Subject: programmable robot car for schools

Hello,

We make electronics kits for schools and sell them through educational dealers. We need a four-wheel Arduino robot car, 5,000 kits a year. Pupils of 12 and over build it with simple hand tools and take it apart again after the course, so nothing may be glued. It sells from the dealer's shelf, so the wheels should look like a real car's.

It runs indoors at 10 to 35 °C. It must:
- reach 0.5 m/s on a level floor
- drive from the floor up a 10 degree ramp
- turn round inside a maze lane 300 mm wide
- follow black tape 20 mm wide
- measure the distance to a wall from 5 cm to 2 m, ahead and up to 80 degrees to either side
- notice a white wall off its front corners from 20 cm
- obey our 38 kHz infrared hand remote.

The storage trays take 280 x 200 mm, 130 mm high. Ready to run, it should weigh no more than 1.2 kg.

Our dealers already stock protected 18650 cells, 18.5 mm in diameter and 69 mm long, with chargers. Please use two in series, 7.4 V nominal, charged outside the car. They must last a 45 minute lesson of steady driving. The teacher should be able to read the battery voltage at a glance, and one switch must cut the battery from everything. Pupils load their code over USB with the battery off, and the wheels must not turn then.

Our course uses the Arduino Uno, so its header pattern must be there for our other shields. Dealers also sell spare wheels for 12 mm hexagon hubs, and ours should be interchangeable with them.

Regards,
Product manager, school kits

## Design

## What the floor asks of each wheel

I design for 1.0 kg, which leaves 0.2 kg under the limit.

- **Ramp:** 9.81 x sin 10° = 1.7 N, plus about 0.3 N of rolling drag. Over four wheels of 34 mm radius that is 2.0 x 0.034 / 4 = 0.017 N m each.
- **Turn on the spot:** the tyres scrub sideways. With friction of 0.7, half the 83 mm wheelbase and half the 138 mm track, each wheel needs 0.7 x 2.45 x 41.5/69 x 0.034 = 0.035 N m.
- **Wheel load:** the cells sit behind the rear axle, so a rear wheel carries about 2.8 N on the level. I take 3.5 N to cover the ramp, with 0.7 x 3.5 = 2.45 N sideways.

A bought 48:1 gearmotor gives 0.02 N m running and 0.08 N m stalled at 6 V, at 200 rpm. The ramp stays inside the running figure. A turn exceeds it for a second or two, at less than half of stall.

With 68 mm tyres the car does about 0.69 m/s at 6 V, and 0.57 m/s if the motors get only 5 V. A 50 mm wheel would then do 0.42 m/s, which is too slow.

## Turning in a 300 mm lane

| Choice | Taken | Rejected | Why it loses |
|---|---|---|---|
| Steering | Left and right pairs at different speeds | Steered front wheels | At 30° lock the rear axle's turning radius is 83 / tan 30° = 144 mm; with half the width the circle exceeds 450 mm |
| Driven wheels | Four | Two and a castor | The ramp then asks 0.034 N m of each motor, against 0.02 |
| Chassis | Two decks | One deck | Head, boards, box and voltmeter need about 200 mm of length before any gap for plugs, and the motor leads lie in the open |
| Wheel fixing | Metal coupling with a hexagon | Wheel pushed onto the motor shaft | Doesn't take the dealers' wheels |

The farthest point from the car's middle is a corner of the half-turned head, at 126 mm. About that middle the swept circle is 253 mm. The heavier tail will move the pivot aft, which brings the head nearer the wall.

## Two decks and the gap between them

The lower deck carries motors, motor driver and line sensors. The upper carries the other boards, the head, the battery box and the voltmeter. Both are 4 mm acrylic, 233 mm long and 100 mm wide between the wheels, with round ends 138 mm wide. A tab 8 mm wide reaches out between the tyres on each side for the middle standoff.

The standoffs are 30 mm long. A 25 mm one would put the upper deck's underside at z = 47, while the ties round the motor leads reach 47.5.

Each gearmotor is bolted to an aluminium block on the lower deck. A wheel's weight and side force tip the block by 3.5 x 45.8 + 2.45 x 22 = 214 N mm. Across the deck at the two screw holes that is 214 / (13.6 x 4²/6) = 6 MPa, and up to three times that at the holes' edges; acrylic breaks at about 70 MPa. Those holes are 3.2 mm where the other M3 holes are 3.4: 0.2 mm of play over 14 mm keeps the block within 0.8° of the car's line.

## Getting a wheel onto a plastic shaft

The motor's nylon shaft is 5.4 mm with two flats, and stands out 9 mm. A brass coupling slides over it. Its broached socket takes the torque from the flats, and two set screws only keep it on. Its outer end is the 12 mm hexagon, with an M3 thread for the wheel screw.

The shaft bends most where its flats begin: (3.5 x 20 + 2.45 x 34) / 10.4 mm³ = 15 MPa. Nylon bears that once, but it reverses at every turn of the wheel, and the flats' ends are notches, so the life isn't shown. The shaft also runs in plain plastic bores, and these are the wheel's only bearings. Both need an endurance run; if they fail, a steel shaft in metal bushes.

## Looking ahead, to the corners and down

- **Head:** a bought ultrasonic ranger, rated 2 to 400 cm, turns 90° each way on a 9 g servo. A head under 20 g, its mass taken at 25 mm from the axis, brought to 600°/s in 0.05 s, needs about 0.003 N m; the servo gives 0.06.
- **Servo:** it sits in its own plate, so it is built up on the bench and comes off with four screws.
- **Corners:** two infrared boards, turned 45° outward.
- **Tape:** three reflective sensors 16 mm apart. With the middle one centred on 20 mm tape, the outer two see bare floor. They reach only 14 mm ahead of the front axle. Under the nose, 66 mm ahead, they would notice a bend sooner, but at the foot of the 10° ramp the surface is 11 mm high there and the sensors hang 6 mm up: they would touch above about 5.5°.
- **Remote:** the receiver's lens is 88 mm above the floor and looks aft over the battery box, whose top is at 79 mm.

## Power, boards and leads

The cells lie in a bought box with a 5 A slide switch, on the tail. The shield guards against reversed cells and splits the supply through two self-resetting fuses. The driver makes 6 V for the motors. A USB lead feeds only the controller, so the driver has no supply then.

The leads of the sensors and the driver end in keyed plugs; the battery pair goes to a screw terminal. The driver's signal plug has six ways and fits no sensor socket. The leads of the line board and the driver rise through an 18 mm hole behind the servo, which passes the largest plug (14.5 mm across its diagonal). The line board's own plug stands in the same hole of the lower deck. They are tied in one bundle with the other sensors' leads and plug into the shield from above. The ranger's lead hangs slack for the pan.

## What each piece is made of

| Piece | Material | Process | What it asks of the shape |
|---|---|---|---|
| Decks, servo plate | Acrylic | Laser-cut | Flat; 2 mm radii in the decks' inner corners |
| Ranger bracket | Acrylic, 2 mm | Laser-cut, bent hot | Both bends of one radius |
| Motor mount | Aluminium 6061-T6 | Sawn bar, drilled, tapped | Plain block |
| Coupling | Brass C360 | Turned from hexagon bar, broached | Body just under the bar's flats |
| Rim | ABS | Injection-moulded, metallised, lacquered | Draft; slides for the tyre channel |
| Tyre | Natural rubber | Moulded round a loose core | Beads that stretch over the rim |
| Five kinds of board | FR4 | Etched and soldered | Parts kept clear of screw heads |

At 5,000 kits the decks need no mould, and their holes can still be moved. The 20,000 rims a year justify one.

## Building it and opening it again

1. Fit mounts and couplings to the motors, then screw the drives to the lower deck.
2. Fit the driver board and the line board, whose lead is plugged in first, then the standoffs.
3. Load the upper deck on the bench, pass the cables up and screw it down.
4. Fit wheels, shield and head, plug in the leads and tie them.
5. Put in the cells. The lid slides 7.5 mm to the right and lifts off.

A wheel comes off with one screw, and the line board with two nuts from below.

## Verdict on each target

| Target | Verdict |
|---|---|
| 0.5 m/s | Met by calculation: 0.57 at 5 V |
| 10° ramp from the floor | Met by calculation, still to be tried: the torque is there, and where the line sensors reach furthest ahead the ramp is (14 - 3) x tan 10° = 1.9 mm high. Even sensors 7 mm tall clear it by 4.4 - 1.9 = 2.5 mm |
| 300 mm lane | To be tested: 253 mm about the car's middle, but from the middle of the lane a pivot about 24 mm further aft uses up the room. Its place has to be worked out from the wheel loads; turning with the head straight ahead, where it reaches 119 mm, gains 7 mm |
| 20 mm tape | Met by spacing; floors to be tested, and bends too, which the sensors notice late so near the axle |
| 5 cm to 2 m, 80° each side | Met: 2 to 400 cm rated, 90° |
| Corner wall at 20 cm | To be tested; estimated reach about 40 cm, less in daylight |
| Infrared remote | To be tested from the front; if the signal doesn't reach the lens, which looks aft, the receiver must look upward |
| 280 x 200 x 130 mm | Met: 248 x 164 x 115 with the head turned and the cables on |
| 1.2 kg | Met: 1.0 kg |
| Your 18.5 x 69 mm cells | Met: 18.8 mm cradles, and 75.2 mm between contacts leaves 6.2 mm for the spring |
| 45 minutes | Met by calculation: 2.6 Ah / (1.3 + 1.0 A) = 68 minutes |
| Voltage at a glance | Met: three-digit meter at the tail |
| One switch; still wheels on USB | Met |
| Uno headers | Partly met: the later Uno's full rows of 10, 8, 8 and 6 pins and its six-pin ICSP header are free once our own shield is lifted off. Rows of 8 and 6 alone would lack the separate SDA, SCL and IOREF pins. The battery feed runs through that shield, so another one then has only USB power; is that enough for yours? The controller board has three screws: the head of a fourth, at the end of the longest row, would be 0.5 mm in the way |
| 12 mm hexagon wheels | Met at the hexagon only; they must take an M3 screw, and our rim's 3.4 mm bore doesn't pass the 4 mm axles usual with such hubs. Which bore and web do the dealers' wheels have? Our screw and bore may have to change |
| Hand tools, no glue | Met; the cable ties are cut to take the car apart, and need replacing |
| Looks | Twelve-spoke metallised rims; for you to judge |
| 10 to 35 °C | To be tested: the driver's converter is estimated to be at its limit in air of 45 °C; if the air between the decks gets that hot, it needs a larger one |

Weak spots:
- The ranger's cans stand 0.5 mm ahead of the deck, and about 10 mm with the head half turned, so the head meets a wall first: the nose needs a bumper. One that also guards the turned head takes back the 7 mm gained in the lane.
- Line sensors of this type can be 7 mm tall, which leaves 4.4 mm over the floor.
- The line board's screws have only 2 mm of thread: longer ones must pass through plain spacers and the board into the nuts, as a 5 mm standoff with a stud can't be tapped much deeper.
- The controller board's corner without a screw gives a little when a shield is pressed on, and needs a support.
- The brass couplings weigh about 21 g each.
- The 4.6 A peak is close to the battery box's 5 A, and the converters draw more as the cells run down: at 6.5 V it becomes 4.6 x 7.4 / 6.5 = 5.2 A, too much for box and cells. The driver must limit the motors' current, and the peak has to be measured with nearly empty cells.

design.py (build123d, millimetres) builds the pieces and their assembly, and ends with product, the parts list, where each made piece names the folder of its shop programs. Its other words: bodies: what moves as one, the first standing still; joins: how the copies of a body hold; joints: a tree, each at 0 in the pose drawn; holds_by: the pair that keeps a setting, or hand, or load; stops: copies that meet at the end of a range; rolls: how it runs on the floor; cables: drawn only; order: each copy with the way it comes from, and how far; show: about six seconds of the product at work; along: threaded on before the wire is fixed; in_place: wound, tied or threaded where it sits; yearly: how many are made in a year; spec: the ratings, loads, sizes and flows of such a product; drives: what moves each axis; tools: tool points with their payload. Part 1 of 3:

FILE: design.py
"""Four-wheel Arduino robot car: two acrylic decks, four geared motors and a panning ultrasonic head. The nose points to -x."""
from math import cos, hypot, radians, sin, tan

from build123d import *


UP, DOWN = (Align.CENTER, Align.CENTER, Align.MIN), (Align.CENTER, Align.CENTER, Align.MAX)
SIDES = (-1, 1)  # left, right
M3, M3_CLEAR, M3_CLOSE = 3, 3.4, 3.2
M2, M2_CLEAR, M2_CLOSE = 2, 2.4, 2.2

# Running gear
WHEELBASE, WIDTH = 83, 164
TYRE_D, TYRE_W = 68, 26
AXLE_Z = TYRE_D / 2
AXLE_RISE = 12  # above the lower deck

# Decks and standoffs
DECK_L, DECK_T, DECK_WAIST = 233, 4, 100
END_X, END_W, TIP_R = 81, 140, 1  # the chord of each round end, and its rounded tips
TAB_W, TAB_REACH = 8, 65
POST_X, POST_Y, POST_L, POST_AF = 86, 58, 30, 4.7
POST_THREAD = 8
LOWER_Z = AXLE_Z - AXLE_RISE  # top faces
UPPER_Z = LOWER_Z + POST_L + DECK_T
POSTS = [(x, side * POST_Y) for x in (-POST_X, 0, POST_X) for side in SIDES]
FRONT_WAY_X, WAY_D = -55, 18  # cable hole behind the servo
REAR_WAY_X = 43  # cable hole before the battery box
SPARE_HOLES = [(x, side * 20) for x in (-103, 103) for side in SIDES]

# TT gearmotor 1:48; its shaft is z, the inboard face is z = 0, the motor lies at -x
GEAR_FRONT, GEAR_BACK, GEAR_W, GEAR_T = 11.3, 26.3, 22.5, 18.8
GEAR_HOLE_X, GEAR_HOLE_PITCH, GEAR_LUG = 20.5, 17.5, 14.3
SLEEVE_END, SLEEVE_D, SLEEVE_T = 37.5, 22, 17
HOOK_X, HOOK_L, HOOK_W = 34, 4, 5
CAN_D, CAN_T, CAN_END, CAP_END, MOTOR_END = 20.2, 15.1, 47.5, 52, 54
STRAP_W, STRAP_T = 9.5, 0.8
TAG_X, TAG_PITCH, TAG_L = 49, 12, 2
CASE_SCREWS, CASE_SCREW_L, CASE_SCREW_SUNK = [(-23, side * 3.8) for side in SIDES], 14, 1.6
SHAFT_D, SHAFT_FLAT, SHAFT_OUT = 5.4, 3.7, 9
GEAR_Y = 48 - GEAR_T  # the inboard faces

# Motor mount
MOUNT_L, MOUNT_T, MOUNT_H = 20, 6, 2 * AXLE_RISE
MOUNT_TAP_PITCH, MOUNT_TAP, MOUNT_DRILL = 14, 7.5, 10
MOUNT_HOLES = [(end * (WHEELBASE / 2 + GEAR_HOLE_X) + k * MOUNT_TAP_PITCH / 2, side * (GEAR_Y - MOUNT_T / 2)) for end in SIDES for side in SIDES for k in SIDES]

# Coupling: TT shaft to the 12 mm hexagon of model car wheels
COUPLING_L, COUPLING_D, HEX_AF, HEX_L = 25, 11.8, 12, 8
COUPLING_BORE, COUPLING_FLAT = SHAFT_D + 0.1, SHAFT_FLAT + 0.1  # the socket for the TT shaft, whose flats carry the torque
COUPLING_MOUTH, PILOT_D, PILOT_L, COUPLING_TAP, COUPLING_DRILL = 6.1, 3.9, 10, 8, 10
HEX_NECK_D, HEX_TIP_D = 13, 11.6  # where the chamfers of the hexagon's corners start
COUPLING_GAP, SET_SCREW_Z, SET_SCREW_L, COUPLING_EDGE = 1, 4.5, 4, 0.5
COUPLING_BORE_L = SHAFT_OUT - COUPLING_GAP  # the shaft's end stops on the socket's floor, with the coupling clear of the gearbox
TAP_DRILL = 2.5

# Rim and tyre; z = 0 is the inboard face
RIM_R, LIP_T = 26.5, 1.6
SEAT_R, BARREL_R = 25, 23.3
BEAD_W, RIB_T, RIB_R, FLANK = 3, 1.2, 26.2, 0.2
SPOKES, SPOKE_ROOT, SPOKE_TIP, SPOKE_Z = 12, 2.6, 3.6, 20
SPOKE_CROWN = [(7, 23.2), (14.5, 25), (24, 22.8)]
HUB_R, HUB_TOP, HUB_FOOT = 8.4, 24, 13
RECESS_D, WEB_T = 8.2, 2.5
HEX_PLAY = 0.2  # of the socket that takes the coupling
LUGS, LUG_R, LUG_POCKET_D, LUG_D, LUG_DEPTH = 6, 7.2, 4.2, 1.6, 2
DRAFT = 1
HUB_SEAT = GEAR_Y + GEAR_T + COUPLING_GAP + COUPLING_L - (WIDTH / 2 - TYRE_W)
TYRE_WALL, BEAD_R = 2.6, SEAT_R - 1  # the beads are stretched onto their seats
SHOULDER_R, BLOCKS, GROOVE_W, GROOVE_DEPTH, DIMPLE_D = 3.5, 48, 1.2, 0.9, 1.3
GROOVES, ZIGZAG, SIPE_W = (7, 19), 1.5, 0.8  # zigzag blocks lie between two grooves, each with a sipe along it

# Micro servo 9 g; the output is z, the ears' underside is z = 0
PAN_X = -98
SERVO_L, SERVO_W, SERVO_EARS, SERVO_EAR_T, SERVO_PITCH = 22.8, 12.2, 32.3, 2.5, 27.8
SERVO_UP, SERVO_DOWN, SERVO_NOSE, SERVO_LEAD_Z = 6.8, 15, 6.1, -11
COLLAR_D, COLLAR_H, GEAR_COVER_D = 11.6, 4, 5.6
SPLINE_D, SPLINE_H, SPLINE_TEETH = 4.8, 3.5, 21
HORN_HUB_D, HORN_H, HORN_T, HORN_REACH, HORN_HOLE_Y = 7, 3.7, 1.5, 16, 11
SERVO_MID = SERVO_L / 2 - SERVO_NOSE
SPLINE_TOP = SERVO_UP + COLLAR_H + SPLINE_H
HORN_TOP = SPLINE_TOP + 1.2
EAR_HOLES = [(SERVO_MID + k * SERVO_PITCH / 2, 0) for k in SIDES]

# Servo plate and ranger bracket, about the pan axis
CLEAR_T = 3
PLATE_FRONT, PLATE_BACK, PLATE_W, PLATE_R = -16, 24, 36, 7
PLATE_HOLES = [(x, side * 12.5) for x in (-7, 13) for side in SIDES]
LEAD_NOTCH_W, LEAD_NOTCH_L = 5, 1.5  # beyond the servo's case, for its lead on the way in
BRACKET_W, BRACKET_H, BRACKET_T, BRACKET_FRONT, BRACKET_BACK, BRACKET_R = 49, 38, 2, -9, 6, 4
RAMP_X, RAMP_ANGLE, BEND_R = -4, 30, 2  # the foot lies level on the horn, and rises from here to the upright
RAMP_RISE = (RAMP_X - BRACKET_FRONT) * tan(radians(RAMP_ANGLE))
HORN_ACCESS_D = 4.6

# Ultrasonic ranger; z points backward from the board's front face
RANGER_L, RANGER_W, RANGER_RISE = 45, 20.5, 25
TRANSDUCER_D, TRANSDUCER_L, TRANSDUCER_PITCH, TRANSDUCER_PLAY = 16, 12, 26, 0.4
RANGER_HOLES = [(i * 20.5, j * 8.25) for i in SIDES for j in SIDES]
RANGER_SOCKET = Location((0, -2.5, 0))
RANGER_CHIPS, CHIP_L, CHIP_W, CHIP_H = [Location((-14, 0)), Location((0, 3.5)), Location((18.5, 0), 90)], 8.7, 3.9, 1.5
CRYSTAL_Y, CRYSTAL_L, CRYSTAL_W, CRYSTAL_H = 6.8, 11, 4.6, 3.5  # on the front
WINDOW_W, WINDOW_LOW, WINDOW_HIGH, WINDOW_R = 14, -4.5, 9.5, 1  # joins the bracket's two holes, for the crystal and the socket's soldered pins

# Battery box for two 18650 cells
BOX_X, BOX_W, BOX_L, BOX_H, BOX_SEAM, BOX_R = 78, 43, 90, 23, 14, 2.5
BOX_WALL, BOX_FLOOR, BOX_BAY = 1.5, 2, -33.5  # the switch lies beyond the bay
BOX_HOLES = [(0, side * 20) for side in SIDES]
KNOB_X, KNOB_Z, KNOB, KNOB_TRAVEL = 11, 11, 4, 3.5
PANEL_X, PANEL_L, PANEL_H, PANEL_DEPTH = 5, 18, 5.5, 0.5  # the sunk field round the knob
THUMB_Y, THUMB_D = 34, 11
BOX_LEAD_X, BOX_LEAD_Z = -14, 5.5
CELL_D, CELL_L, CELL_ROOM, CELL_PITCH = 18.5, 69, 18.8, 19.5  # 18650 with its protection circuit
CONTACT_W, CONTACT_T, CONTACT_BUTTON, CONTACT_FOOT = 10, 0.4, 1, 1.2
LATCH_L, LATCH_H, LATCH_PLAY, HOOK_T, HOOK_STEM, TONGUE_T = 5, 1.5, 0.1, 0.8, 3, 1.2  # the lid's hooks slide under the case's latches
CLICK, CLICK_L, CLICK_RAMP = 0.3, 2.3, 30  # a nib on each hook, ramped both ways
LID_SLIDE = LATCH_L + CLICK_L + 0.2  # to the right, and then the lid lifts off
CELL_Z = BOX_FLOOR + CELL_D / 2
BAY_END = BOX_L / 2 - BOX_WALL
CRADLES = [(0, (BOX_BAY + BAY_END) / 2 + k * 16) for k in SIDES]
LATCHES = [(side * (CELL_PITCH + CELL_ROOM + HOOK_T) / 2, y, BOX_SEAM - LATCH_H) for y in (-30, 25) for side in SIDES]

# Voltmeter
METER_AT, METER_L, METER_W, METER_H, METER_T, METER_PITCH = (107, -14.5), 22.5, 14, 7, 1.2, 29
METER_HOLES = [(0, side * METER_PITCH / 2) for side in SIDES]

# Connectors. Pins lie along x, and z = 0 is the board's face
INCH, PITCH, PIN, PIN_TAIL, PIN_OUT, PIN_HOLE = 25.4, 2.54, 0.64, 3, 6, 1
STRIP_H, SERVO_PLUG_H = 8.5, 14
PINCH = 0.04  # by how much a contact or its seat is narrower than the pin
PH = dict(pitch=2, ends=3.9, front=2.8, back=1.7, high=6, mated=8, pin=0.5, hole=0.75)  # JST PH
XH = dict(pitch=2.5, ends=4.9, front=3.4, back=2.35, high=7, mated=9.8, pin=0.64, hole=1)  # JST XH
SOCKET_WALL, SOCKET_FLOOR = 0.6, 1.3
SIDE_ENTRY = Location((0, -0.25, PH["front"]), (90, 0, 0))
TERMINAL_PITCH, TERMINAL_FRONT, TERMINAL_BACK, TERMINAL_H, TERMINAL_CAGE, TERMINAL_WIRE_Z, TERMINAL_HOLE = 5, 4, 3.6, 10, 3.8, 3.6, 1.3
JACK_FRONT, JACK_L, JACK_W, JACK_H, JACK_AXIS, JACK_DEEP = 13.7, 14.5, 9, 11, 6.5, 9.5  # barrel socket 5.5 x 2.1
JACK_TAGS = [Location((0, 0)), Location((0, -6)), Location((4.7, -3), 90)]
BARREL_D, BARREL_PIN, GRIP_D, GRIP_L, TAIL_L, TAIL_DIP = 5.5, 2, 10.5, 11, 20, 6

# Circuit boards and the places of their larger parts
PCB_T, PCB_R, SPACER_L, SHORT_SPACER_L = 1.6, 1.5, 3, 2
CONTROLLER_AT, CONTROLLER_W, CONTROLLER_L = (1, 1), 55, 72
UNO_ROW, UNO_END = 0.95 * INCH, -34  # Arduino Uno headers and holes, in inches from the socket end
UNO_HOLES = [(x * INCH, UNO_END + y * INCH) for x, y in ((0.95, 0.55), (0.75, 2.6), (-0.35, 2.6))]  # a screw in the fourth would stand in the way of the longest row
DIGITAL_ROWS = [Location((-UNO_ROW, UNO_END + y * INCH), 90) for y in (1.29, 2.15)]
ANALOGUE_ROWS = [Location((UNO_ROW, UNO_END + y * INCH), 90) for y in (1.55, 2.25)]
CONTROLLER_ROW_10 = Location((-UNO_ROW, UNO_END + 1.19 * INCH), 90)  # the later Uno's full rows, which also take the shield's shorter ones
CONTROLLER_ROWS_8 = [DIGITAL_ROWS[1], Location((UNO_ROW, UNO_END + 1.45 * INCH), 90)]
ICSP_AT = Location((-0.05 * INCH, UNO_END + 2.555 * INCH))
JACK_AT = Location((0.75 * INCH, -25.8))
USB_X = -11.8

SHIELD_W, SHIELD_L, SHIELD_Y = 53, 56, 7
SHIELD_SOCKETS = [Location((-17.5, -7)), *(Location((-17.5, y), 180) for y in (-0.5, 19.5))]  # left obstacle, ranger, right obstacle
SHIELD_DRIVER_SOCKET = Location((-16.2, 13), 180)  # six ways, so that the driver's lead fits no sensor's socket; its four cores take the middle ones
SHIELD_LINE_SOCKET, SHIELD_SUPPLY_SOCKET = Location((-16.5, 6), 180), Location((-16, 27), 180)
SHIELD_POWER_SOCKETS = [Location((16.5, y)) for y in (30, 22.5)]  # controller, voltmeter
SERVO_HEADER_AT = (-9.5, -16.3)
SERVO_ROWS = [Location((SERVO_HEADER_AT[0] + k * PITCH, SERVO_HEADER_AT[1]), 90) for k in (-1, 0, 1)]  # ground, 5 V, signal
SPARE_HEADER, JUMPER_HEADER = Location((-19.3, -17.5)), Location((-3.3, -16.3), 90)
SERIAL_SOCKET, SPARE_SOCKET = Location((10.8, 5), 90), Location((-2.8, -7), 90)  # black and blue
SHIELD_TERMINAL, RECEIVER_AT = Location((4.7, -16)), Location((17, -1))
HOOD_W, HOOD_T, HOOD_H, HOOD_Z = 10.5, 7, 13, 5.7

DRIVER_W, DRIVER_PITCH = 43, 37
DRIVER_HOLES = [(i * DRIVER_PITCH / 2, j * DRIVER_PITCH / 2) for i in SIDES for j in SIDES]
MOTOR_SOCKETS = [Location((end * 9.5, side * 17.4), 90 + 90 * side) for end in SIDES for side in SIDES]
DRIVER_SUPPLY_SOCKET, DRIVER_SOCKET = Location((17.5, -7.5), 90), Location((18, 7), 90)

LINE_X, LINE_L, LINE_W, LINE_DROP = -44, 38, 46, 5
LINE_STUD, LINE_THREAD = 6, 3  # of the short standoffs
LINE_HOLES = [(15, side * 8) for side in SIDES]
REFLECTORS = [Location((-6, y)) for y in (-16, 0, 16)]  # close to the front axle, to clear the foot of a ramp
REFLECTOR_L, REFLECTOR_W, REFLECTOR_H = 10.2, 5.8, 5  # TCRT5000
REFLECTOR_PINS = [(i * 2.75, j * PITCH / 2) for i in SIDES for j in SIDES]
REFLECTOR_PEGS, REFLECTOR_PEG_HOLE = [(0, side * 1.9) for side in SIDES], 2.5
LINE_SOCKET = Location((-13, 0), 90)  # on the upper side, in the lower deck's front cable hole

OBSTACLE_AT, OBSTACLE_TURN, OBSTACLE_FRONT, OBSTACLE_BACK, OBSTACLE_W = (-83, 40), 45, -8, 27, 18
EMITTER_AT, DETECTOR_AT = (Location((-6, side * 3.6), -90) for side in SIDES)
LAMP_D, LAMP_L, LAMP_REACH, LAMP_Z, LAMP_HOLE = 5, 8.6, 2.3, 1, 0.9
TRIMMER_AT, TRIMMER_W, TRIMMER_H, TRIMMER_HOLE = Location((8.5, -3.8)), 7, 4.8, 0.8  # type 3362P
TRIMMER_PINS = [(-PITCH, 0), (0, PITCH), (PITCH, 0)]
OBSTACLE_SOCKET = Location((20.5, 0), 90)

# Harness
WIRE_D, POWER_D, SERVO_WIRE_D, BUNDLE_D = 1.3, 1.5, 1.1, 10
TIE_AT, TIE_SLOPE, TIE_W, TIE_T = (-42, 0, 97), 42, 2.5, 0.9
MOTOR_TIE_X = 29.5
WRAP_AT, WRAP_SLOPE = (-48.5, 0, 89), 58

# Fasteners: head diameter, head height and key of each thread; nuts across flats and high
CAP_HEADS, PAN_HEADS = {2: (3.8, 2, 1.5), 2.5: (4.5, 2.5, 2), 3: (5.5, 3, 2.5)}, {2: (4, 1.6), 3: (5.6, 2.4)}
NUTS = {2: (4, 1.6), 2.5: (5, 2), 3: (5.5, 2.4)}
LOCK_NUT_H, LOCK_COLLAR_D = 4, 5.2  # ISO 10511 M3
SUNK_D, SUNK_H, WASHER_D, WASHER_T = 6.7, 1.85, 7, 0.5


def row(count, pitch=PITCH):
    return [((k - (count - 1) / 2) * pitch, 0) for k in range(count)]


def pin_grid(count, rows):
    return [(x, y) for x, _ in row(count) for y, _ in row(rows)]


# ---------------------------------------------------------------- Decks and clear plates

def deck_outline():
    with BuildSketch() as outline:
        with BuildLine():
            for end in SIDES:
                ThreePointArc((end * END_X, -END_W / 2), (end * DECK_L / 2, 0), (end * END_X, END_W / 2))
                Polyline((-END_X, end * END_W / 2), (-END_X, end * DECK_WAIST / 2), (END_X, end * DECK_WAIST / 2), (END_X, end * END_W / 2))
        make_face()
        SlotOverall(2 * TAB_REACH, TAB_W, rotation=90)
        fillet([v for v in outline.vertices() if abs(abs(v.Y) - DECK_WAIST / 2) < 0.01], 2)
        fillet([v for v in outline.vertices() if abs(abs(v.Y) - END_W / 2) < 0.01], TIP_R)
        with Locations(*POSTS):
            Circle(M3_CLEAR / 2, mode=Mode.SUBTRACT)
        with Locations((FRONT_WAY_X, 0), (REAR_WAY_X, 0)):
            Circle(WAY_D / 2, mode=Mode.SUBTRACT)
    return outline.sketch


def make_lower_deck():
    with BuildPart() as deck:
        extrude(deck_outline(), DECK_T)
        with Locations(*MOUNT_HOLES):
            Hole(M3_CLOSE / 2)  # close, to keep the wheels in line
        with Locations(*DRIVER_HOLES, *SPARE_HOLES, *[(LINE_X + x, y) for x, y in LINE_HOLES]):
            Hole(M3_CLEAR / 2)
    return deck.part


def make_upper_deck():
    with BuildPart() as deck:
        extrude(deck_outline(), DECK_T)
        with BuildSketch():
            with Locations((PAN_X + SERVO_MID, 0)):
                RectangleRounded(SERVO_EARS + 2, SERVO_W + 2, 2)  # the servo and its nuts hang through
            for centre, holes in (((PAN_X, 0), PLATE_HOLES), (CONTROLLER_AT, UNO_HOLES), ((BOX_X, 0), BOX_HOLES), (METER_AT, METER_HOLES)):
                with Locations(centre), Locations(*holes):
                    Circle(M3_CLOSE / 2 if holes is METER_HOLES else M3_CLEAR / 2)
            with Locations(*[(OBSTACLE_AT[0], side * OBSTACLE_AT[1]) for side in SIDES]):
                Circle(M3_CLEAR / 2)
        extrude(amount=DECK_T, mode=Mode.SUBTRACT)
    return deck.part


def make_servo_plate():
    with BuildPart() as plate:
        with BuildSketch():
            with Locations(((PLATE_FRONT + PLATE_BACK) / 2, 0)):
                RectangleRounded(PLATE_BACK - PLATE_FRONT, PLATE_W, PLATE_R)
            with Locations((SERVO_MID, 0)):
                RectangleRounded(SERVO_L + 0.5, SERVO_W + 0.5, 0.5, mode=Mode.SUBTRACT)
                SlotCenterToCenter(SERVO_PITCH, M2_CLEAR, mode=Mode.SUBTRACT)  # for the ear screws
            with Locations((-SERVO_NOSE, 0)):
                RectangleRounded(2 * LEAD_NOTCH_L, LEAD_NOTCH_W, 0.5, mode=Mode.SUBTRACT)
            with Locations(*PLATE_HOLES):
                Circle(M3_CLEAR / 2, mode=Mode.SUBTRACT)
        extrude(amount=CLEAR_T)
    return plate.part


def make_ranger_bracket():
    inside, at_foot, at_upright = BRACKET_FRONT + BRACKET_T, tan(radians(RAMP_ANGLE / 2)), tan(radians(45 - RAMP_ANGLE / 2))
    outer = [(BRACKET_FRONT, RAMP_RISE), (RAMP_X, 0)]
    inner = [(RAMP_X + BRACKET_T * at_foot, BRACKET_T), (inside, RAMP_RISE + BRACKET_T * at_upright)]
    with BuildPart() as bracket:
        with BuildSketch(Plane.XZ) as section:
            Polygon(*outer, (BRACKET_BACK, 0), (BRACKET_BACK, BRACKET_T), *inner, (inside, BRACKET_H), (BRACKET_FRONT, BRACKET_H), align=None)
            for corners, radius in ((inner, BEND_R), (outer, BEND_R + BRACKET_T)):
                fillet([section.vertices().sort_by_distance(corner)[0] for corner in corners], radius)
        extrude(amount=BRACKET_W / 2, both=True)
        fillet(bracket.edges().filter_by(Axis.X).group_by(Axis.Z)[-1] + bracket.edges().filter_by(Axis.Z).group_by(Axis.X)[-1], BRACKET_R)
        with BuildSketch(Plane.YZ.offset(BRACKET_FRONT)) as opening:
            with Locations((0, RANGER_RISE)):
                with Locations(*row(2, TRANSDUCER_PITCH)):
                    Circle((TRANSDUCER_D + TRANSDUCER_PLAY) / 2)
                with Locations((0, WINDOW_LOW)):
                    Rectangle(WINDOW_W, WINDOW_HIGH - WINDOW_LOW, align=(Align.CENTER, Align.MIN))
                fillet([v for v in opening.vertices() if abs(v.X) <= WINDOW_W / 2 + 0.01 and abs(v.Y - RANGER_RISE) > 1], WINDOW_R)
                with Locations(*RANGER_HOLES):
                    Circle(M2_CLOSE / 2)
        extrude(amount=BRACKET_T, mode=Mode.SUBTRACT)
        Hole(HORN_ACCESS_D / 2)
        with Locations(*[(0, side * HORN_HOLE_Y) for side in SIDES]):
            Hole(M2_CLEAR / 2)
    return bracket.part


# ---------------------------------------------------------------- Wheel drive

def drilled_tip(d):
    return d / 2 / tan(radians(59))


def tapped_hole(thread, drilled):
    """A blind M3 hole from z = 0 upward, with its countersink and the drill's point."""
    with BuildPart() as hole:
        with BuildSketch(Plane.XZ):
            Polygon((0, 0), (M3_CLEAR / 2, 0), (M3 / 2, (M3_CLEAR - M3) / 2), (M3 / 2, thread), (TAP_DRILL / 2, thread), (TAP_DRILL / 2, drilled), (0, drilled + drilled_tip(TAP_DRILL)), align=None)
        revolve(axis=Axis.Z)
    return hole.part


def make_motor_mount():
    with BuildPart() as mount:
        Box(MOUNT_L, MOUNT_T, MOUNT_H, align=UP)
        with BuildSketch(Plane.XZ):
            with Locations(*[(0, AXLE_RISE + k * GEAR_HOLE_PITCH / 2) for k in SIDES]):
                Circle(M3_CLOSE / 2)
        extrude(amount=MOUNT_T, both=True, mode=Mode.SUBTRACT)
        with Locations(*row(2, MOUNT_TAP_PITCH)):
            add(tapped_hole(MOUNT_TAP, MOUNT_DRILL), mode=Mode.SUBTRACT)
    return mount.part


def make_coupling():
    body, edge, neck, clear = COUPLING_D / 2, COUPLING_EDGE, COUPLING_L - HEX_L, HEX_AF / 2 + 1.5
    with BuildPart() as coupling:
        with BuildSketch(Plane.XZ) as section:
            Polygon((COUPLING_MOUTH / 2, 0), (body - edge, 0), (body, edge), (body, neck), (HEX_NECK_D / 2, neck), (clear, neck + clear - HEX_NECK_D / 2),
                    (clear, COUPLING_L - clear + HEX_TIP_D / 2), (HEX_TIP_D / 2, COUPLING_L), (0, COUPLING_L), (0, PILOT_L + drilled_tip(PILOT_D)), (PILOT_D / 2, PILOT_L),
                    (PILOT_D / 2, (COUPLING_MOUTH - PILOT_D) / 2), align=None)
            fillet(section.vertices().sort_by_distance((body, neck))[0], edge)
        revolve(axis=Axis.Z)
        with BuildSketch():
            RegularPolygon(HEX_AF / 2, 6, major_radius=False)
        extrude(amount=COUPLING_L, mode=Mode.INTERSECT)
        extrude(flatted(COUPLING_BORE, COUPLING_FLAT), COUPLING_BORE_L, mode=Mode.SUBTRACT)
        with Locations(Location((0, 0, COUPLING_L), (180, 0, 0))):
            add(tapped_hole(COUPLING_TAP, COUPLING_DRILL), mode=Mode.SUBTRACT)
        with Locations(Location((0, 0, SET_SCREW_Z), (90, 0, 0))):
            Cylinder(M3 / 2, 2 * COUPLING_D, mode=Mode.SUBTRACT)
    return coupling.part


def bead_seat():
    """The rim's outside from the inboard lip to the middle: lip, seat and rib."""
    rib = LIP_T + BEAD_W
    return [(RIM_R, LIP_T - FLANK), (SEAT_R, LIP_T), (SEAT_R, rib), (RIB_R, rib + FLANK), (RIB_R, rib + RIB_T - FLANK), (SEAT_R, rib + RIB_T)]


def make_rim():
    lean, half = tan(radians(DRAFT / 2)), bead_seat()
    with BuildPart() as spoke:
        with BuildSketch(Plane.XY.offset(SPOKE_Z)):
            (root, _), _, (tip, _) = SPOKE_CROWN
            Polygon((root, -SPOKE_ROOT / 2), (tip, -SPOKE_TIP / 2), (tip, SPOKE_TIP / 2), (root, SPOKE_ROOT / 2), align=None)
        extrude(amount=TYRE_W - SPOKE_Z, taper=2 * DRAFT)
        with BuildSketch(Plane.XZ):
            with BuildLine():
                ThreePointArc(*SPOKE_CROWN)
                Polyline(SPOKE_CROWN[0], (root, SPOKE_Z), (tip, SPOKE_Z), SPOKE_CROWN[2])
            make_face()
        extrude(amount=SPOKE_TIP, both=True, mode=Mode.INTERSECT)
        fillet(spoke.edges().filter_by(GeomType.ELLIPSE), 0.5)
    with BuildPart() as rim:
        with BuildSketch(Plane.XZ) as section:
            with BuildLine():
                face = TYRE_W - LIP_T / 2
                Polyline((RIM_R - LIP_T, face), (RIM_R - LIP_T - 0.2, TYRE_W - LIP_T), (BARREL_R + 0.1, TYRE_W - LIP_T - 0.6), (BARREL_R, SPOKE_Z), (BARREL_R + SPOKE_Z * lean, 0),
                         (RIM_R, 0), *half, *[(r, TYRE_W - z) for r, z in reversed(half)], (RIM_R, face))
                ThreePointArc((RIM_R, face), (RIM_R - LIP_T / 2, TYRE_W), (RIM_R - LIP_T, face))
            make_face()
            floor = HUB_SEAT + WEB_T
            Polygon((M3_CLEAR / 2, HUB_FOOT), (HUB_R - 0.1, HUB_FOOT), (HUB_R, SPOKE_Z), (HUB_R - 0.1, HUB_TOP - 0.6), (HUB_R - 1.5, HUB_TOP), (RECESS_D / 2 + 0.4, HUB_TOP), (RECESS_D / 2, HUB_TOP - 0.4),
                    (RECESS_D / 2 - 0.1, floor), (M3_CLEAR / 2, floor), align=None)
            fillet([v for v in section.vertices() if abs(v.X - SEAT_R) < 0.01 or (abs(v.Y - floor) < 0.01 and v.X > M3_CLEAR)], LIP_T / 4)
        revolve(axis=Axis.Z)
        with PolarLocations(0, SPOKES):
            add(spoke.part)
        with BuildSketch(Plane.XY.offset(HUB_SEAT)):
            RegularPolygon((HEX_AF + HEX_PLAY) / 2, 6, major_radius=False)
        extrude(amount=HUB_FOOT - HUB_SEAT, taper=-DRAFT, mode=Mode.SUBTRACT)
        with Locations((0, 0, HUB_TOP - LUG_DEPTH)), PolarLocations(LUG_R, LUGS, 45):
            Cone(LUG_POCKET_D / 2 - 0.3, LUG_POCKET_D / 2 + 0.1, 2 * LUG_DEPTH, align=UP, mode=Mode.SUBTRACT)
            with Locations((-0.2, 0)):
                Cone(LUG_D / 2, LUG_D / 2 - 0.1, LUG_DEPTH - 0.8, align=UP)  # mock wheel nuts
    return rim.part


def make_tyre():
    r, bead, inner, middle = TYRE_D / 2, BEAD_R, TYRE_D / 2 - TYRE_WALL, TYRE_W / 2
    bulge = RIM_R + 2
    with BuildPart() as notch:  # between two shoulder blocks, and the dimple of the next block
        with BuildSketch(Plane.XZ) as gap:
            with Locations((r - SHOULDER_R + 1.3, -1)):
                Rectangle(2 * SHOULDER_R, GROOVES[0] + 1, align=(Align.MIN, Align.MIN))
            with Locations((r - GROOVE_DEPTH, GROOVE_DEPTH + 0.3)):
                RectangleRounded(TYRE_W, TYRE_W, SHOULDER_R - GROOVE_DEPTH, align=(Align.MAX, Align.MIN), mode=Mode.SUBTRACT)
        extrude(amount=GROOVE_W / 2, both=True)
        with Locations(Rotation(0, 0, 180 / BLOCKS)), Locations(Location((r - SHOULDER_R, 0, SHOULDER_R), (0, 125, 0))), Locations((0, 0, SHOULDER_R - 0.6)):
            Cylinder(DIMPLE_D / 2, 1, align=UP)
        mirror(about=Plane.XY.offset(middle))
    with BuildPart() as zigzag:  # between two blocks of the middle, and the sipe of the next block
        leg = (GROOVES[1] - GROOVES[0]) / 3
        bends = [Vector(ZIGZAG * (-1) ** k, GROOVES[0] + k * leg) for k in range(4)]
        sipe = [(bends[0] + bends[1]) / 2, *bends[1:3], (bends[2] + bends[3]) / 2]
        for turn, line, width in ((0, bends, GROOVE_W), (360 / BLOCKS, sipe, SIPE_W)):
            aside = Vector(width / 2 * hypot(1, 2 * ZIGZAG / leg), 0)
            with BuildSketch(Plane.YZ.rotated((0, 0, turn)).offset(r - GROOVE_DEPTH)):
                Polygon(*[point + aside for point in line], *[point - aside for point in reversed(line)], align=None)
            extrude(amount=2 * GROOVE_DEPTH)
    with BuildPart() as tyre:
        with BuildSketch(Plane.XZ) as section:
            Polygon((bead, LIP_T), (SEAT_R, LIP_T), (RIM_R + 0.1, LIP_T - FLANK), (RIM_R + 0.3, 0.6), (bulge, 0), (r, 0), (r, middle), (inner, middle), (inner, TYRE_WALL),
                    (bulge - 0.5, TYRE_WALL), (RIB_R, LIP_T + BEAD_W - 0.3), (SEAT_R, LIP_T + BEAD_W), (bead, LIP_T + BEAD_W), align=None)
            fillet(section.vertices().sort_by_distance((r, 0))[0], SHOULDER_R)
            fillet(section.vertices().sort_by_distance((inner, TYRE_WALL))[0], 2)
            with Locations((r - SHOULDER_R - 0.4, -0.1), (r - SHOULDER_R - 1.3, -0.1)):
                Circle(0.3, mode=Mode.SUBTRACT)  # rings on the side wall
            mirror(about=Plane.XZ.offset(-middle))
            with Locations(*[(r, z) for z in GROOVES]):
                Rectangle(2 * GROOVE_DEPTH + 0.2, GROOVE_W, mode=Mode.SUBTRACT)
        revolve(axis=Axis.Z)
        with PolarLocations(0, BLOCKS, 2):
            add(notch.part, mode=Mode.SUBTRACT)
        with PolarLocations(0, BLOCKS // 2, 2):
            add(zigzag.part, mode=Mode.SUBTRACT)
    return tyre.part


def flatted(d, across):
    with BuildSketch() as section:
        Circle(d / 2)
        Rectangle(d, across, mode=Mode.INTERSECT)
    return section.sketch


def motor_plane(x):
    return Plane((-x, 0, GEAR_T / 2), x_dir=(0, 1, 0), z_dir=(-1, 0, 0))


def make_gearbox():
    with BuildPart() as box:
        with Locations(((GEAR_FRONT - GEAR_BACK) / 2, 0)):
            Box(GEAR_FRONT + GEAR_BACK, GEAR_W, GEAR_T, align=UP)
        fillet(box.edges().filter_by(Axis.Z).group_by(Axis.X)[-1], 5)
        chamfer(box.faces().sort_by(Axis.Z)[-1].edges(), 0.4)
        with BuildSketch(Plane.XY.offset(GEAR_T / 2 + 2)):
            with Locations(((GEAR_FRONT - GEAR_BACK) / 2, 0)):
                Rectangle(50, 50)
                RectangleRounded(GEAR_FRONT + GEAR_BACK - 0.6, GEAR_W - 0.6, 4.7, mode=Mode.SUBTRACT)
                with Locations((-GEAR_BACK, 0)):
                    Rectangle(2 * GEAR_BACK, GEAR_W - 0.6, mode=Mode.SUBTRACT)
        extrude(amount=0.3, mode=Mode.SUBTRACT)  # seam of the two halves
        extrude(motor_plane(GEAR_BACK) * flatted(SLEEVE_D, SLEEVE_T), SLEEVE_END - GEAR_BACK)
        with Locations((-HOOK_X, 0, GEAR_T / 2)):
            Box(HOOK_L, HOOK_W, SLEEVE_T + 3 * STRAP_T)  # hooks for the strap
        extrude(motor_plane(GEAR_BACK) * flatted(CAN_D, CAN_T), SLEEVE_END - GEAR_BACK, mode=Mode.SUBTRACT)
        with Locations((GEAR_LUG - 2, 0, GEAR_T / 2)):
            Box(9, 5.4, 3)
        with Locations((0, 0, GEAR_T)):
            Cylinder(4.5, 0.8)
            with Locations((-11, 0)):
                Cylinder(2, 3)  # locating peg
            with Locations(*CASE_SCREWS):
                CounterBoreHole(M2 / 2, 1.8, CASE_SCREW_SUNK, CASE_SCREW_SUNK + CASE_SCREW_L + 1)
            with Locations(*[(x, side * y) for x, y in ((-7, 9.3), (8, 7.8)) for side in SIDES]):
                Hole(0.8, 2)
        with Locations((GEAR_LUG, 0), *[(-GEAR_HOLE_X, side * GEAR_HOLE_PITCH / 2) for side in SIDES]):
            Hole(M3 / 2 + 0.05)
        Hole(SHAFT_D / 2 + 0.05)
    return box.part


def make_gearbox_screws():
    with BuildPart() as screws:
        with Locations(*[(x, y, GEAR_T - CASE_SCREW_SUNK) for x, y in CASE_SCREWS]):
            add(pan_head(3.4, 1.3))
            add(shank(M2, CASE_SCREW_L))
    return screws.part


def make_motor_can():
    with BuildPart() as can:
        extrude(motor_plane(GEAR_BACK) * flatted(CAN_D, CAN_T), CAN_END - GEAR_BACK)
        with Locations(motor_plane(CAN_END)):
            Cylinder(1, MOTOR_END - CAN_END, align=UP)  # the rotor shaft's end
    return can.part


def make_motor_cap():
    with BuildPart() as cap:
        extrude(motor_plane(CAN_END) * flatted(CAN_D, CAN_T), CAP_END - CAN_END)
        fillet(cap.faces().sort_by(Axis.X)[0].edges(), 2)
        with Locations(*[(-CAP_END, side * CAN_D / 2, GEAR_T / 2) for side in SIDES]):
            Box(2 * (CAP_END - CAN_END), 2, 2.5, mode=Mode.SUBTRACT)  # notches for the can's tabs
        with Locations(motor_plane(CAN_END)):
            Cylinder(4, MOTOR_END - CAN_END - 0.5, align=UP)  # rear bearing
            Cylinder(1, MOTOR_END - CAN_END, align=UP, mode=Mode.SUBTRACT)
        with Locations(*[(-TAG_X, side * TAG_PITCH / 2, (GEAR_T - CAN_T) / 2) for side in SIDES]):
            Box(2, 0.5, 2 * TAG_L)  # solder tags
    return cap.part


def make_motor_strap():
    start = HOOK_X - HOOK_L / 2 - 1
    with BuildPart() as strap:
        with BuildSketch(Plane.XZ):
            with Locations((0, GEAR_T / 2)):
                RectangleRounded(2 * (CAP_END + STRAP_T), SLEEVE_T + 2 * STRAP_T, 3 + STRAP_T)
                RectangleRounded(2 * CAP_END, SLEEVE_T, 3, mode=Mode.SUBTRACT)
                with Locations((-start, 0)):
                    Rectangle(2 * MOTOR_END, 2 * GEAR_T, align=(Align.MIN, Align.CENTER), mode=Mode.SUBTRACT)
        extrude(amount=STRAP_W / 2, both=True)
        with Locations(motor_plane(CAP_END)):
            Cylinder(6.5, STRAP_T, align=UP)
            Cylinder(4, STRAP_T, align=UP, mode=Mode.SUBTRACT)
        with Locations((-HOOK_X, 0, GEAR_T / 2)):
            Box(HOOK_L, HOOK_W, 2 * GEAR_T, mode=Mode.SUBTRACT)
    return strap.part


def make_output_shaft():
    with BuildPart() as shaft:
        with Locations((0, 0, GEAR_T / 2)):
            Cylinder(SHAFT_D / 2, GEAR_T + 2 * SHAFT_OUT)
            with Locations(*[(0, i * (SHAFT_FLAT + SHAFT_D) / 2, j * (GEAR_T / 2 + COUPLING_GAP + SHAFT_OUT / 2)) for i in SIDES for j in SIDES]):
                Box(SHAFT_D, SHAFT_D, SHAFT_OUT, mode=Mode.SUBTRACT)  # two flats at each end
        with Locations((0, 0, GEAR_T + SHAFT_OUT), (0, 0, -SHAFT_OUT)):
            Cylinder(0.9, 4, mode=Mode.SUBTRACT)
    return shaft.part


# ---------------------------------------------------------------- Head

def make_servo_case():
    with BuildPart() as case:
        with Locations((SERVO_MID, 0, -SERVO_DOWN)):
            Box(SERVO_L, SERVO_W, SERVO_UP + SERVO_DOWN, align=UP)
        fillet(case.edges().filter_by(Axis.Z), 0.8)
        chamfer(case.faces().sort_by(Axis.Z)[0].edges(), 0.5)
        with BuildSketch(Plane.XY.offset(SERVO_EAR_T + 0.5), Plane.XY.offset(SERVO_LEAD_Z + 1)):
            with Locations((SERVO_MID, 0)):
                Rectangle(SERVO_L + 1, SERVO_W + 1)
                RectangleRounded(SERVO_L - 0.4, SERVO_W - 0.4, 0.6, mode=Mode.SUBTRACT)
        extrude(amount=0.25, mode=Mode.SUBTRACT)  # seams of the three sections
        with BuildSketch():
            with Locations((SERVO_MID, 0)):
                RectangleRounded(SERVO_EARS, SERVO_W, 1)
            with Locations(*EAR_HOLES):
                Circle(M2_CLOSE / 2, mode=Mode.SUBTRACT)
        extrude(amount=SERVO_EAR_T)
        with BuildSketch(Plane.XY.offset(SERVO_UP)):
            Circle(COLLAR_D / 2)
            with Locations((COLLAR_D / 2, 0)):
                Circle(GEAR_COVER_D / 2)
        extrude(amount=COLLAR_H)
        with Locations((0, 0, SERVO_UP + COLLAR_H)):
            Hole(SPLINE_D / 2 + 0.05, COLLAR_H)
        with Locations((-SERVO_NOSE, 0, SERVO_LEAD_Z)):
            Box(3, 3 * SERVO_WIRE_D + 0.6, SERVO_WIRE_D + 0.4, mode=Mode.SUBTRACT)  # the lead's exit
    return case.part


def spline():
    with BuildSketch() as section:
        Polygon(*[Vector(SPLINE_D / 2 - 0.25 * (k % 2), 0).rotate(Axis.Z, k * 180 / SPLINE_TEETH) for k in range(2 * SPLINE_TEETH)], align=None)
    return section.sketch


def make_servo_output():
    with BuildPart() as output:
        with Locations((0, 0, SERVO_UP)):
            Cylinder(SPLINE_D / 2, COLLAR_H + 0.5, align=UP)
        extrude(Plane.XY.offset(SPLINE_TOP) * spline(), -SPLINE_H)
        with Locations((0, 0, SPLINE_TOP)):
            Hole(M2 / 2, SPLINE_H + 1.5)
    return output.part


def make_servo_horn():
    with BuildPart() as horn:
        with BuildSketch(Plane.XY.offset(HORN_TOP)):
            Polygon(*[(i * x, i * y) for i in SIDES for x, y in ((HORN_HUB_D / 2 - 0.5, 0), (2, HORN_REACH - 2), (-2, HORN_REACH - 2))], align=None)
            with Locations(*[(0, side * (HORN_REACH - 2)) for side in SIDES]):
                Circle(2)
            with Locations(*[(0, side * y) for side in SIDES for y in (HORN_HOLE_Y - 6, HORN_HOLE_Y - 3, HORN_HOLE_Y + 3)]):
                Circle(0.5, mode=Mode.SUBTRACT)
            with Locations(*[(0, side * HORN_HOLE_Y) for side in SIDES]):
                Circle(M2_CLOSE / 2, mode=Mode.SUBTRACT)  # opened for the bracket's screws
        extrude(amount=-HORN_T)
        with Locations((0, 0, HORN_TOP)):
            Cylinder(HORN_HUB_D / 2, HORN_H, align=DOWN)
        extrude(Plane.XY.offset(SPLINE_TOP) * spline(), -SPLINE_H, mode=Mode.SUBTRACT)
        Hole(M2_CLOSE / 2)
    return horn.part


def make_ranger_board():
    with BuildPart() as board:
        with BuildSketch():
            RectangleRounded(RANGER_L, RANGER_W, 1)
            with Locations(*RANGER_HOLES):
                Circle(M2_CLOSE / 2, mode=Mode.SUBTRACT)
            with Locations(RANGER_SOCKET), Locations(*row(4, PH["pitch"])):
                Circle(PH["hole"] / 2, mode=Mode.SUBTRACT)
        extrude(amount=PCB_T)
    return board.part


def make_transducer():
    with BuildPart() as can:
        Cylinder(TRANSDUCER_D / 2, TRANSDUCER_L, align=DOWN)
        fillet(can.edges().group_by(Axis.Z)[0], 0.6)
        with Locations((0, 0, -TRANSDUCER_L)):
            Cylinder(TRANSDUCER_D / 2 - 1.5, 1.5, align=UP, mode=Mode.SUBTRACT)
    return can.part


def make_transducer_mesh():
    with BuildPart() as mesh:
        with Locations((0, 0, 0.8 - TRANSDUCER_L)):
            Cylinder(TRANSDUCER_D / 2 - 1.5, 0.7, align=UP)
    return mesh.part


def make_ranger_chips():
    with BuildPart() as chips:
        with Locations((0, 0, PCB_T)):
            with Locations(*RANGER_CHIPS):
                Box(CHIP_L, CHIP_W, CHIP_H, align=UP)
            with GridLocations(15, 2.5, 2, 6):
                Box(2, 1.2, 0.7, align=UP)
            with Locations((-13, 0)), GridLocations(3, 17, 3, 2):
                Box(2, 1.2, 0.7, align=UP)
    return chips.part


def make_ranger_solder():
    """The chips' legs, and the joints on the transducers' pins."""
    with BuildPart() as solder:
        with Locations((0, 0, PCB_T)):
            with Locations(*RANGER_CHIPS), GridLocations(PITCH / 2, CHIP_W + 1, 7, 2):
                Box(0.45, 1, CHIP_H / 2, align=UP)
            with GridLocations(TRANSDUCER_PITCH, 10, 2, 2):
                Cone(1.2, 0.4, 1.5, align=UP)
    return solder.part


def make_ranger_crystal():
    with BuildPart() as crystal:
        with BuildSketch():
            with Locations((0, CRYSTAL_Y)):
                SlotOverall(CRYSTAL_L, CRYSTAL_W)
        extrude(amount=-CRYSTAL_H)
        fillet(crystal.edges().group_by(Axis.Z)[0], 0.5)
    return crystal.part


# ---------------------------------------------------------------- Supply

def box_shell():
    with BuildPart() as shell:
        Box(BOX_W, BOX_L, BOX_H, align=UP)
        fillet(shell.edges().filter_by(Axis.Y).group_by(Axis.Z)[-1], BOX_R)
        chamfer(shell.faces().filter_by(Axis.Y).edges(), 0.6)
        with Locations((0, 0, BOX_FLOOR)):
            Box(BOX_W - 2 * BOX_WALL, BOX_L - 2 * BOX_WALL, BOX_H - BOX_FLOOR - BOX_WALL, align=UP, mode=Mode.SUBTRACT)
            with Locations(*CRADLES):  # ribs that hold the cells
                Box(BOX_W - 2 * BOX_WALL, BOX_WALL, BOX_H - BOX_FLOOR - BOX_WALL, align=UP)
                Box(CELL_PITCH + CELL_ROOM, BOX_WALL, CELL_ROOM, align=UP, mode=Mode.SUBTRACT)
    return shell.part


def contact_plates(thickness):
    """One plate joins the cells in series; the other two carry the leads. They stand in slots of the floor."""
    with BuildPart() as plates:
        for y, width, places in ((BAY_END - CONTACT_T / 2, CELL_PITCH + CONTACT_W, row(1)), (BOX_BAY + CONTACT_T / 2, CONTACT_W, row(2, CELL_PITCH))):
            with Locations(*[(x, y, BOX_FLOOR - CONTACT_FOOT) for x, _ in places]):
                Box(width, thickness, CONTACT_FOOT + (CELL_D + CONTACT_W) / 2, align=UP)
    return plates.part

def make_battery_case():
    with BuildPart() as case:
        add(box_shell())
        split(bisect_by=Plane.XY.offset(BOX_SEAM), keep=Keep.BOTTOM)
        with Locations((0, BOX_BAY - BOX_WALL / 2, BOX_FLOOR)):
            Box(BOX_W - 2 * BOX_WALL, BOX_WALL, CELL_D - 3, align=UP)
        with Locations((0, (BOX_BAY + BAY_END) / 2 - 5, BOX_FLOOR)):
            Box(CELL_PITCH - CELL_ROOM, 24, BOX_SEAM - BOX_FLOOR, align=UP)  # rib between the cells
        with Locations((KNOB_X - KNOB_TRAVEL / 2, -BOX_L / 2 + BOX_WALL, KNOB_Z)):
            Box(13, 6.5, KNOB + 1.6, align=(Align.CENTER, Align.MIN, Align.CENTER))  # the slide switch's body
            Box(KNOB + KNOB_TRAVEL, 8, KNOB + 0.2, mode=Mode.SUBTRACT)
            with Locations((0, 3)):
                Box(KNOB + KNOB_TRAVEL + 2.2, 2, KNOB + 0.2, mode=Mode.SUBTRACT)
        with Locations((PANEL_X, -BOX_L / 2, BOX_SEAM - PANEL_H / 2)):
            Box(PANEL_L, 2 * PANEL_DEPTH, PANEL_H, mode=Mode.SUBTRACT)
            with Locations((-PANEL_L / 3, PANEL_DEPTH, PANEL_H / 5)):
                Box(3, 2 * PANEL_DEPTH, 0.8)  # a short rib in the field
        with Locations(*LATCHES):
            Box(HOOK_T + 2 * LATCH_PLAY, LATCH_L, LATCH_H, align=(Align.CENTER, Align.MIN, Align.MIN))
        add(contact_plates(CONTACT_T - PINCH), mode=Mode.SUBTRACT)
        with Locations((BOX_LEAD_X, -BOX_L / 2, BOX_LEAD_Z)):
            Box(POWER_D + 0.5, 3 * BOX_WALL, 2 * POWER_D + 0.8, mode=Mode.SUBTRACT)
        with Locations(*[(x, y, BOX_FLOOR) for x, y in BOX_HOLES]):
            CounterSinkHole(M3_CLOSE / 2, SUNK_D / 2, counter_sink_angle=90)
    return case.part


def make_battery_lid():
    """Thumbed to the right, each tongue bends down by its nib and slides out from under its latch; then the lid lifts off."""
    top, heel, ceiling = -LATCH_PLAY, LATCH_L + HOOK_STEM, BOX_H - BOX_WALL - BOX_SEAM + LATCH_H
    ramp = (CLICK + LATCH_PLAY) / tan(radians(CLICK_RAMP))
    with BuildPart() as hook:
        with BuildSketch(Plane.YZ):
            Polygon((-CLICK_L, top - TONGUE_T), (heel, top - TONGUE_T), (heel, ceiling), (LATCH_L, ceiling), (LATCH_L, top), (0, top), (-ramp, CLICK), (-CLICK_L / 2, CLICK), (-CLICK_L, top - CLICK), align=None)
        extrude(amount=HOOK_T / 2, both=True)
        with Locations((0, LATCH_L, LATCH_H)):
            Box(HOOK_T + 2 * LATCH_PLAY, HOOK_STEM, ceiling - LATCH_H, align=(Align.CENTER, Align.MIN, Align.MIN))  # joins the stem to the wall
    with BuildPart() as lid:
        add(box_shell())
        split(bisect_by=Plane.XY.offset(BOX_SEAM), keep=Keep.TOP)
        with BuildSketch(Plane.XY.offset(BOX_H)):
            with Locations((0, THUMB_Y)):
                with GridLocations(1, THUMB_D / 7, 1, 7):
                    Rectangle(THUMB_D, 0.7)
                Circle(THUMB_D / 2, mode=Mode.INTERSECT)
        extrude(amount=-0.3, mode=Mode.SUBTRACT)  # thumb grip
        with Locations(*LATCHES):
            add(hook.part)
    return lid.part


def make_battery_knob():
    with BuildPart() as knob:
        with Locations((KNOB_X, -BOX_L / 2 + BOX_WALL + 4, KNOB_Z)):
            Box(KNOB, BOX_WALL + 6, KNOB, align=(Align.CENTER, Align.MAX, Align.CENTER))
            Box(KNOB + 2, 1.9, KNOB, align=(Align.CENTER, Align.MAX, Align.CENTER))  # the slider inside
        with Locations(*[(KNOB_X + x, -BOX_L / 2 - 2, KNOB_Z) for x, _ in row(2, 1.4)]):
            Box(0.5, 0.8, KNOB, mode=Mode.SUBTRACT)
    return knob.part


def make_battery_contacts():
    spring = BAY_END - BOX_BAY - 2 * CONTACT_T - CONTACT_BUTTON - CELL_L
    with BuildPart() as contacts:
        add(contact_plates(CONTACT_T))
        for side in SIDES:
            plus, minus = (BAY_END - CONTACT_T, BOX_BAY + CONTACT_T)[::side]
            with Locations(Location((side * CELL_PITCH / 2, plus, CELL_Z), (90 * side, 0, 0))):
                Cylinder(2.5, CONTACT_BUTTON, align=UP)
            with Locations(Location((side * CELL_PITCH / 2, minus, CELL_Z), (-90 * side, 0, 0))):
                Cone(4.5, 2.8, spring, align=UP)  # conical spring as fitted
                Cone(3.8, 2.1, spring, align=UP, mode=Mode.SUBTRACT)
    return contacts.part


def make_cell():
    with BuildPart() as cell:
        Cylinder(CELL_D / 2, CELL_L - 1.2, align=UP)
        chamfer(cell.edges().filter_by(GeomType.CIRCLE), 0.4)
        Cylinder(3.3, CELL_L, align=UP)
    return cell.part


def make_voltmeter_board():
    with BuildPart() as board:
        with BuildSketch():
            Rectangle(METER_W + 0.5, METER_L + 0.5)
            SlotCenterToCenter(METER_PITCH, 5.5, rotation=90)
            with Locations(*METER_HOLES):
                Circle(1.4, mode=Mode.SUBTRACT)
        extrude(amount=METER_T)
    return board.part


def make_voltmeter_display():
    with BuildPart() as display:
        Box(METER_W, METER_L, METER_H, align=UP)
        Box(METER_W, METER_L - 3, 0.6, align=UP, mode=Mode.SUBTRACT)
        with Locations((0, 0, METER_H)):
            Box(METER_W - 0.8, METER_L - 0.8, 0.4, align=DOWN, mode=Mode.SUBTRACT)
            extrude(Plane.XY.offset(METER_H) * segments(), -0.4)
    return display.part


def segments():
    with BuildSketch() as digits:
        with GridLocations(1, 7.3, 1, 3):
            with GridLocations(4.3, 1, 3, 1):
                Rectangle(0.8, 3)
            with GridLocations(4.3, 4.2, 2, 2):
                Rectangle(3.2, 0.8)
            with Locations((4.4, 3.2)):
                Circle(0.45)  # decimal point
    return digits.sketch


def make_voltmeter_face():
    with BuildPart() as face:
        with Locations((0, 0, METER_H)):
            Box(METER_W - 0.8, METER_L - 0.8, 0.4, align=DOWN)
        extrude(Plane.XY.offset(METER_H) * segments(), -0.4, mode=Mode.SUBTRACT)
    return face.part


# ---------------------------------------------------------------- Circuit boards

def bare_board(centre, width, length, screws, *leads):
    """leads: the places of a kind of part, its pins, and their hole."""
    with BuildSketch() as board:
        with Locations(centre):
            RectangleRounded(width, length, PCB_R)
        for places, pins, hole in ((screws, [(0, 0)], M3_CLOSE), *leads):
            if places:
                with Locations(*places), Locations(*pins):
                    Circle(hole / 2, mode=Mode.SUBTRACT)
    return board.sketch


def socket_leads(places, kind, count):
    return places, row(count, kind["pitch"]), kind["hole"]


def make_controller_board():
    with BuildPart() as board:
        extrude(bare_board((0, 0), CONTROLLER_W, CONTROLLER_L, UNO_HOLES, ([CONTROLLER_ROW_10], row(10), PIN_HOLE), (CONTROLLER_ROWS_8, row(8), PIN_HOLE),
                           (ANALOGUE_ROWS[1:], row(6), PIN_HOLE), ([ICSP_AT], pin_grid(3, 2), PIN_HOLE)), PCB_T)
        with BuildSketch():
            with Locations(JACK_AT), Locations(*JACK_TAGS):
                SlotOverall(3, 1)
        extrude(amount=PCB_T, mode=Mode.SUBTRACT)
    return board.part


def make_shield_board():
    with BuildPart() as board:
        extrude(bare_board((0, SHIELD_Y), SHIELD_W, SHIELD_L, [], (DIGITAL_ROWS, row(8), PIN_HOLE), (ANALOGUE_ROWS, row(6), PIN_HOLE),
                           socket_leads(SHIELD_SOCKETS, PH, 4), socket_leads([SHIELD_LINE_SOCKET], PH, 5), socket_leads([SHIELD_DRIVER_SOCKET], PH, 6),
                           socket_leads([SHIELD_SUPPLY_SOCKET], XH, 4), socket_leads(SHIELD_POWER_SOCKETS, XH, 2),
                           ([*SERVO_ROWS, SPARE_HEADER, JUMPER_HEADER], row(2), PIN_HOLE), ([RECEIVER_AT], row(3), PIN_HOLE), ([SHIELD_TERMINAL], row(2, TERMINAL_PITCH), TERMINAL_HOLE),
                           ([SERIAL_SOCKET], row(4), PIN_HOLE), ([SPARE_SOCKET], pin_grid(3, 2), PIN_HOLE)), PCB_T)
    return board.part


def make_driver_board():
    with BuildPart() as board:
        extrude(bare_board((0, 0), DRIVER_W, DRIVER_W, DRIVER_HOLES, socket_leads(MOTOR_SOCKETS, XH, 2), socket_leads([DRIVER_SOCKET], PH, 6),
                           socket_leads([DRIVER_SUPPLY_SOCKET], XH, 4)), PCB_T)
    return board.part


def make_line_board():
    with BuildPart() as board:
        extrude(bare_board((0, 0), LINE_L, LINE_W, LINE_HOLES, (REFLECTORS, REFLECTOR_PINS, PIN_HOLE), (REFLECTORS, REFLECTOR_PEGS, REFLECTOR_PEG_HOLE), socket_leads([LINE_SOCKET], PH, 5)), PCB_T)
    return board.part


def make_obstacle_board():
    with BuildPart() as board:
        extrude(bare_board(((OBSTACLE_FRONT + OBSTACLE_BACK) / 2, 0), OBSTACLE_BACK - OBSTACLE_FRONT, OBSTACLE_W, [(0, 0)], ([EMITTER_AT, DETECTOR_AT], row(2), LAMP_HOLE),
                           ([TRIMMER_AT], TRIMMER_PINS, TRIMMER_HOLE), socket_leads([OBSTACLE_SOCKET], PH, 4)), PCB_T)
    return board.part


def make_reflector():
    with BuildPart() as sensor:
        Box(REFLECTOR_L, REFLECTOR_W, REFLECTOR_H, align=UP)
        chamfer(sensor.edges().filter_by(Axis.Z).group_by(Axis.X)[-1], 1.6)  # the emitter's end
        with Locations(*[(x, 0, REFLECTOR_H - 1.1) for x, _ in row(2, 4.4)]):
            Sphere(1.5)
        with Locations(*REFLECTOR_PINS):
            Box(0.5, 0.5, PIN_TAIL, align=DOWN)
        with Locations(*REFLECTOR_PEGS):
            Cylinder(1, PCB_T + 0.6, align=DOWN)
    return sensor.part


def make_lamp():
    """A 5 mm infrared emitter or detector, its leads bent so that it looks along -y."""
    with BuildPart() as lamp:
        with Locations(Location((0, -LAMP_REACH, LAMP_Z), (90, 0, 0))):
            Cylinder(LAMP_D / 2, LAMP_L, align=UP)
            fillet(lamp.edges().group_by(Axis.Y)[0], LAMP_D / 2 - 0.1)
            Cylinder(LAMP_D / 2 + 0.4, 1, align=UP)
        with Locations(*[(x, 0.25, LAMP_Z + 0.25) for x, _ in row(2)]):
            Box(0.5, LAMP_REACH + 0.5, 0.5, align=(Align.CENTER, Align.MAX, Align.MAX))
            Box(0.5, 0.5, LAMP_Z + PIN_TAIL, align=(Align.CENTER, Align.MAX, Align.MAX))
    return lamp.part


def make_trimmer():
    with BuildPart() as trimmer:
        Box(TRIMMER_W, TRIMMER_W, TRIMMER_H, align=UP)
        with Locations((0, 0, TRIMMER_H)):
            Hole(1.6, 0.4)
            Box(2.6, 0.6, 2.6, mode=Mode.SUBTRACT)
            Box(0.6, 2.6, 2.6, mode=Mode.SUBTRACT)
        with Locations(*TRIMMER_PINS):
            Cylinder(0.25, PIN_TAIL, align=DOWN)
    return trimmer.part


def make_receiver():
    with BuildPart() as receiver:
        with Locations((1, 0, HOOD_Z)):
            Box(HOOD_W, HOOD_T, HOOD_H, align=UP)
        fillet(receiver.edges().filter_by(Axis.Z), 1.5)
        with Locations(Location((1 + HOOD_W / 2, 0, HOOD_Z + HOOD_H - 4), (0, 90, 0))):
            Cylinder(1.8, 3, mode=Mode.SUBTRACT)  # the lens looks out at the tail
        Box(3 * PITCH, PITCH, HOOD_Z, align=UP)
        with Locations(*row(3)):
            Box(PIN, PIN, PIN_TAIL, align=DOWN)
    return receiver.part


# ---------------------------------------------------------------- Connectors

def socket_length(kind, count):
    return (count - 1) * kind["pitch"] + kind["ends"]


def make_socket(kind, count, tail=PIN_TAIL):
    length, depth, middle = socket_length(kind, count), kind["front"] + kind["back"], (kind["back"] - kind["front"]) / 2
    with BuildPart() as socket:
        with Locations((0, middle)):
            Box(length, depth, kind["high"], align=UP)
        with Locations((0, middle, SOCKET_FLOOR)):
            Box(length - 2 * SOCKET_WALL, depth - 2 * SOCKET_WALL, kind["high"], align=UP, mode=Mode.SUBTRACT)
        with Locations((0, kind["back"], SOCKET_FLOOR + 1)):
            Box(length - 5, 3 * SOCKET_WALL, kind["high"], align=UP, mode=Mode.SUBTRACT)  # keyway
        with Locations(*[(x, 0, -tail) for x, _ in row(count, kind["pitch"])]):
            Box(kind["pin"], kind["pin"], tail + kind["high"] - 1, align=UP)
    return socket.part


def make_side_socket(count):
    with BuildPart() as socket:
        with Locations(SIDE_ENTRY):
            add(make_socket(PH, count, tail=0.5))
        with Locations(*[(x, 0, -PIN_TAIL) for x, _ in row(count, PH["pitch"])]):
            Box(PH["pin"], PH["pin"], PIN_TAIL + PH["front"], align=UP)
    return socket.part
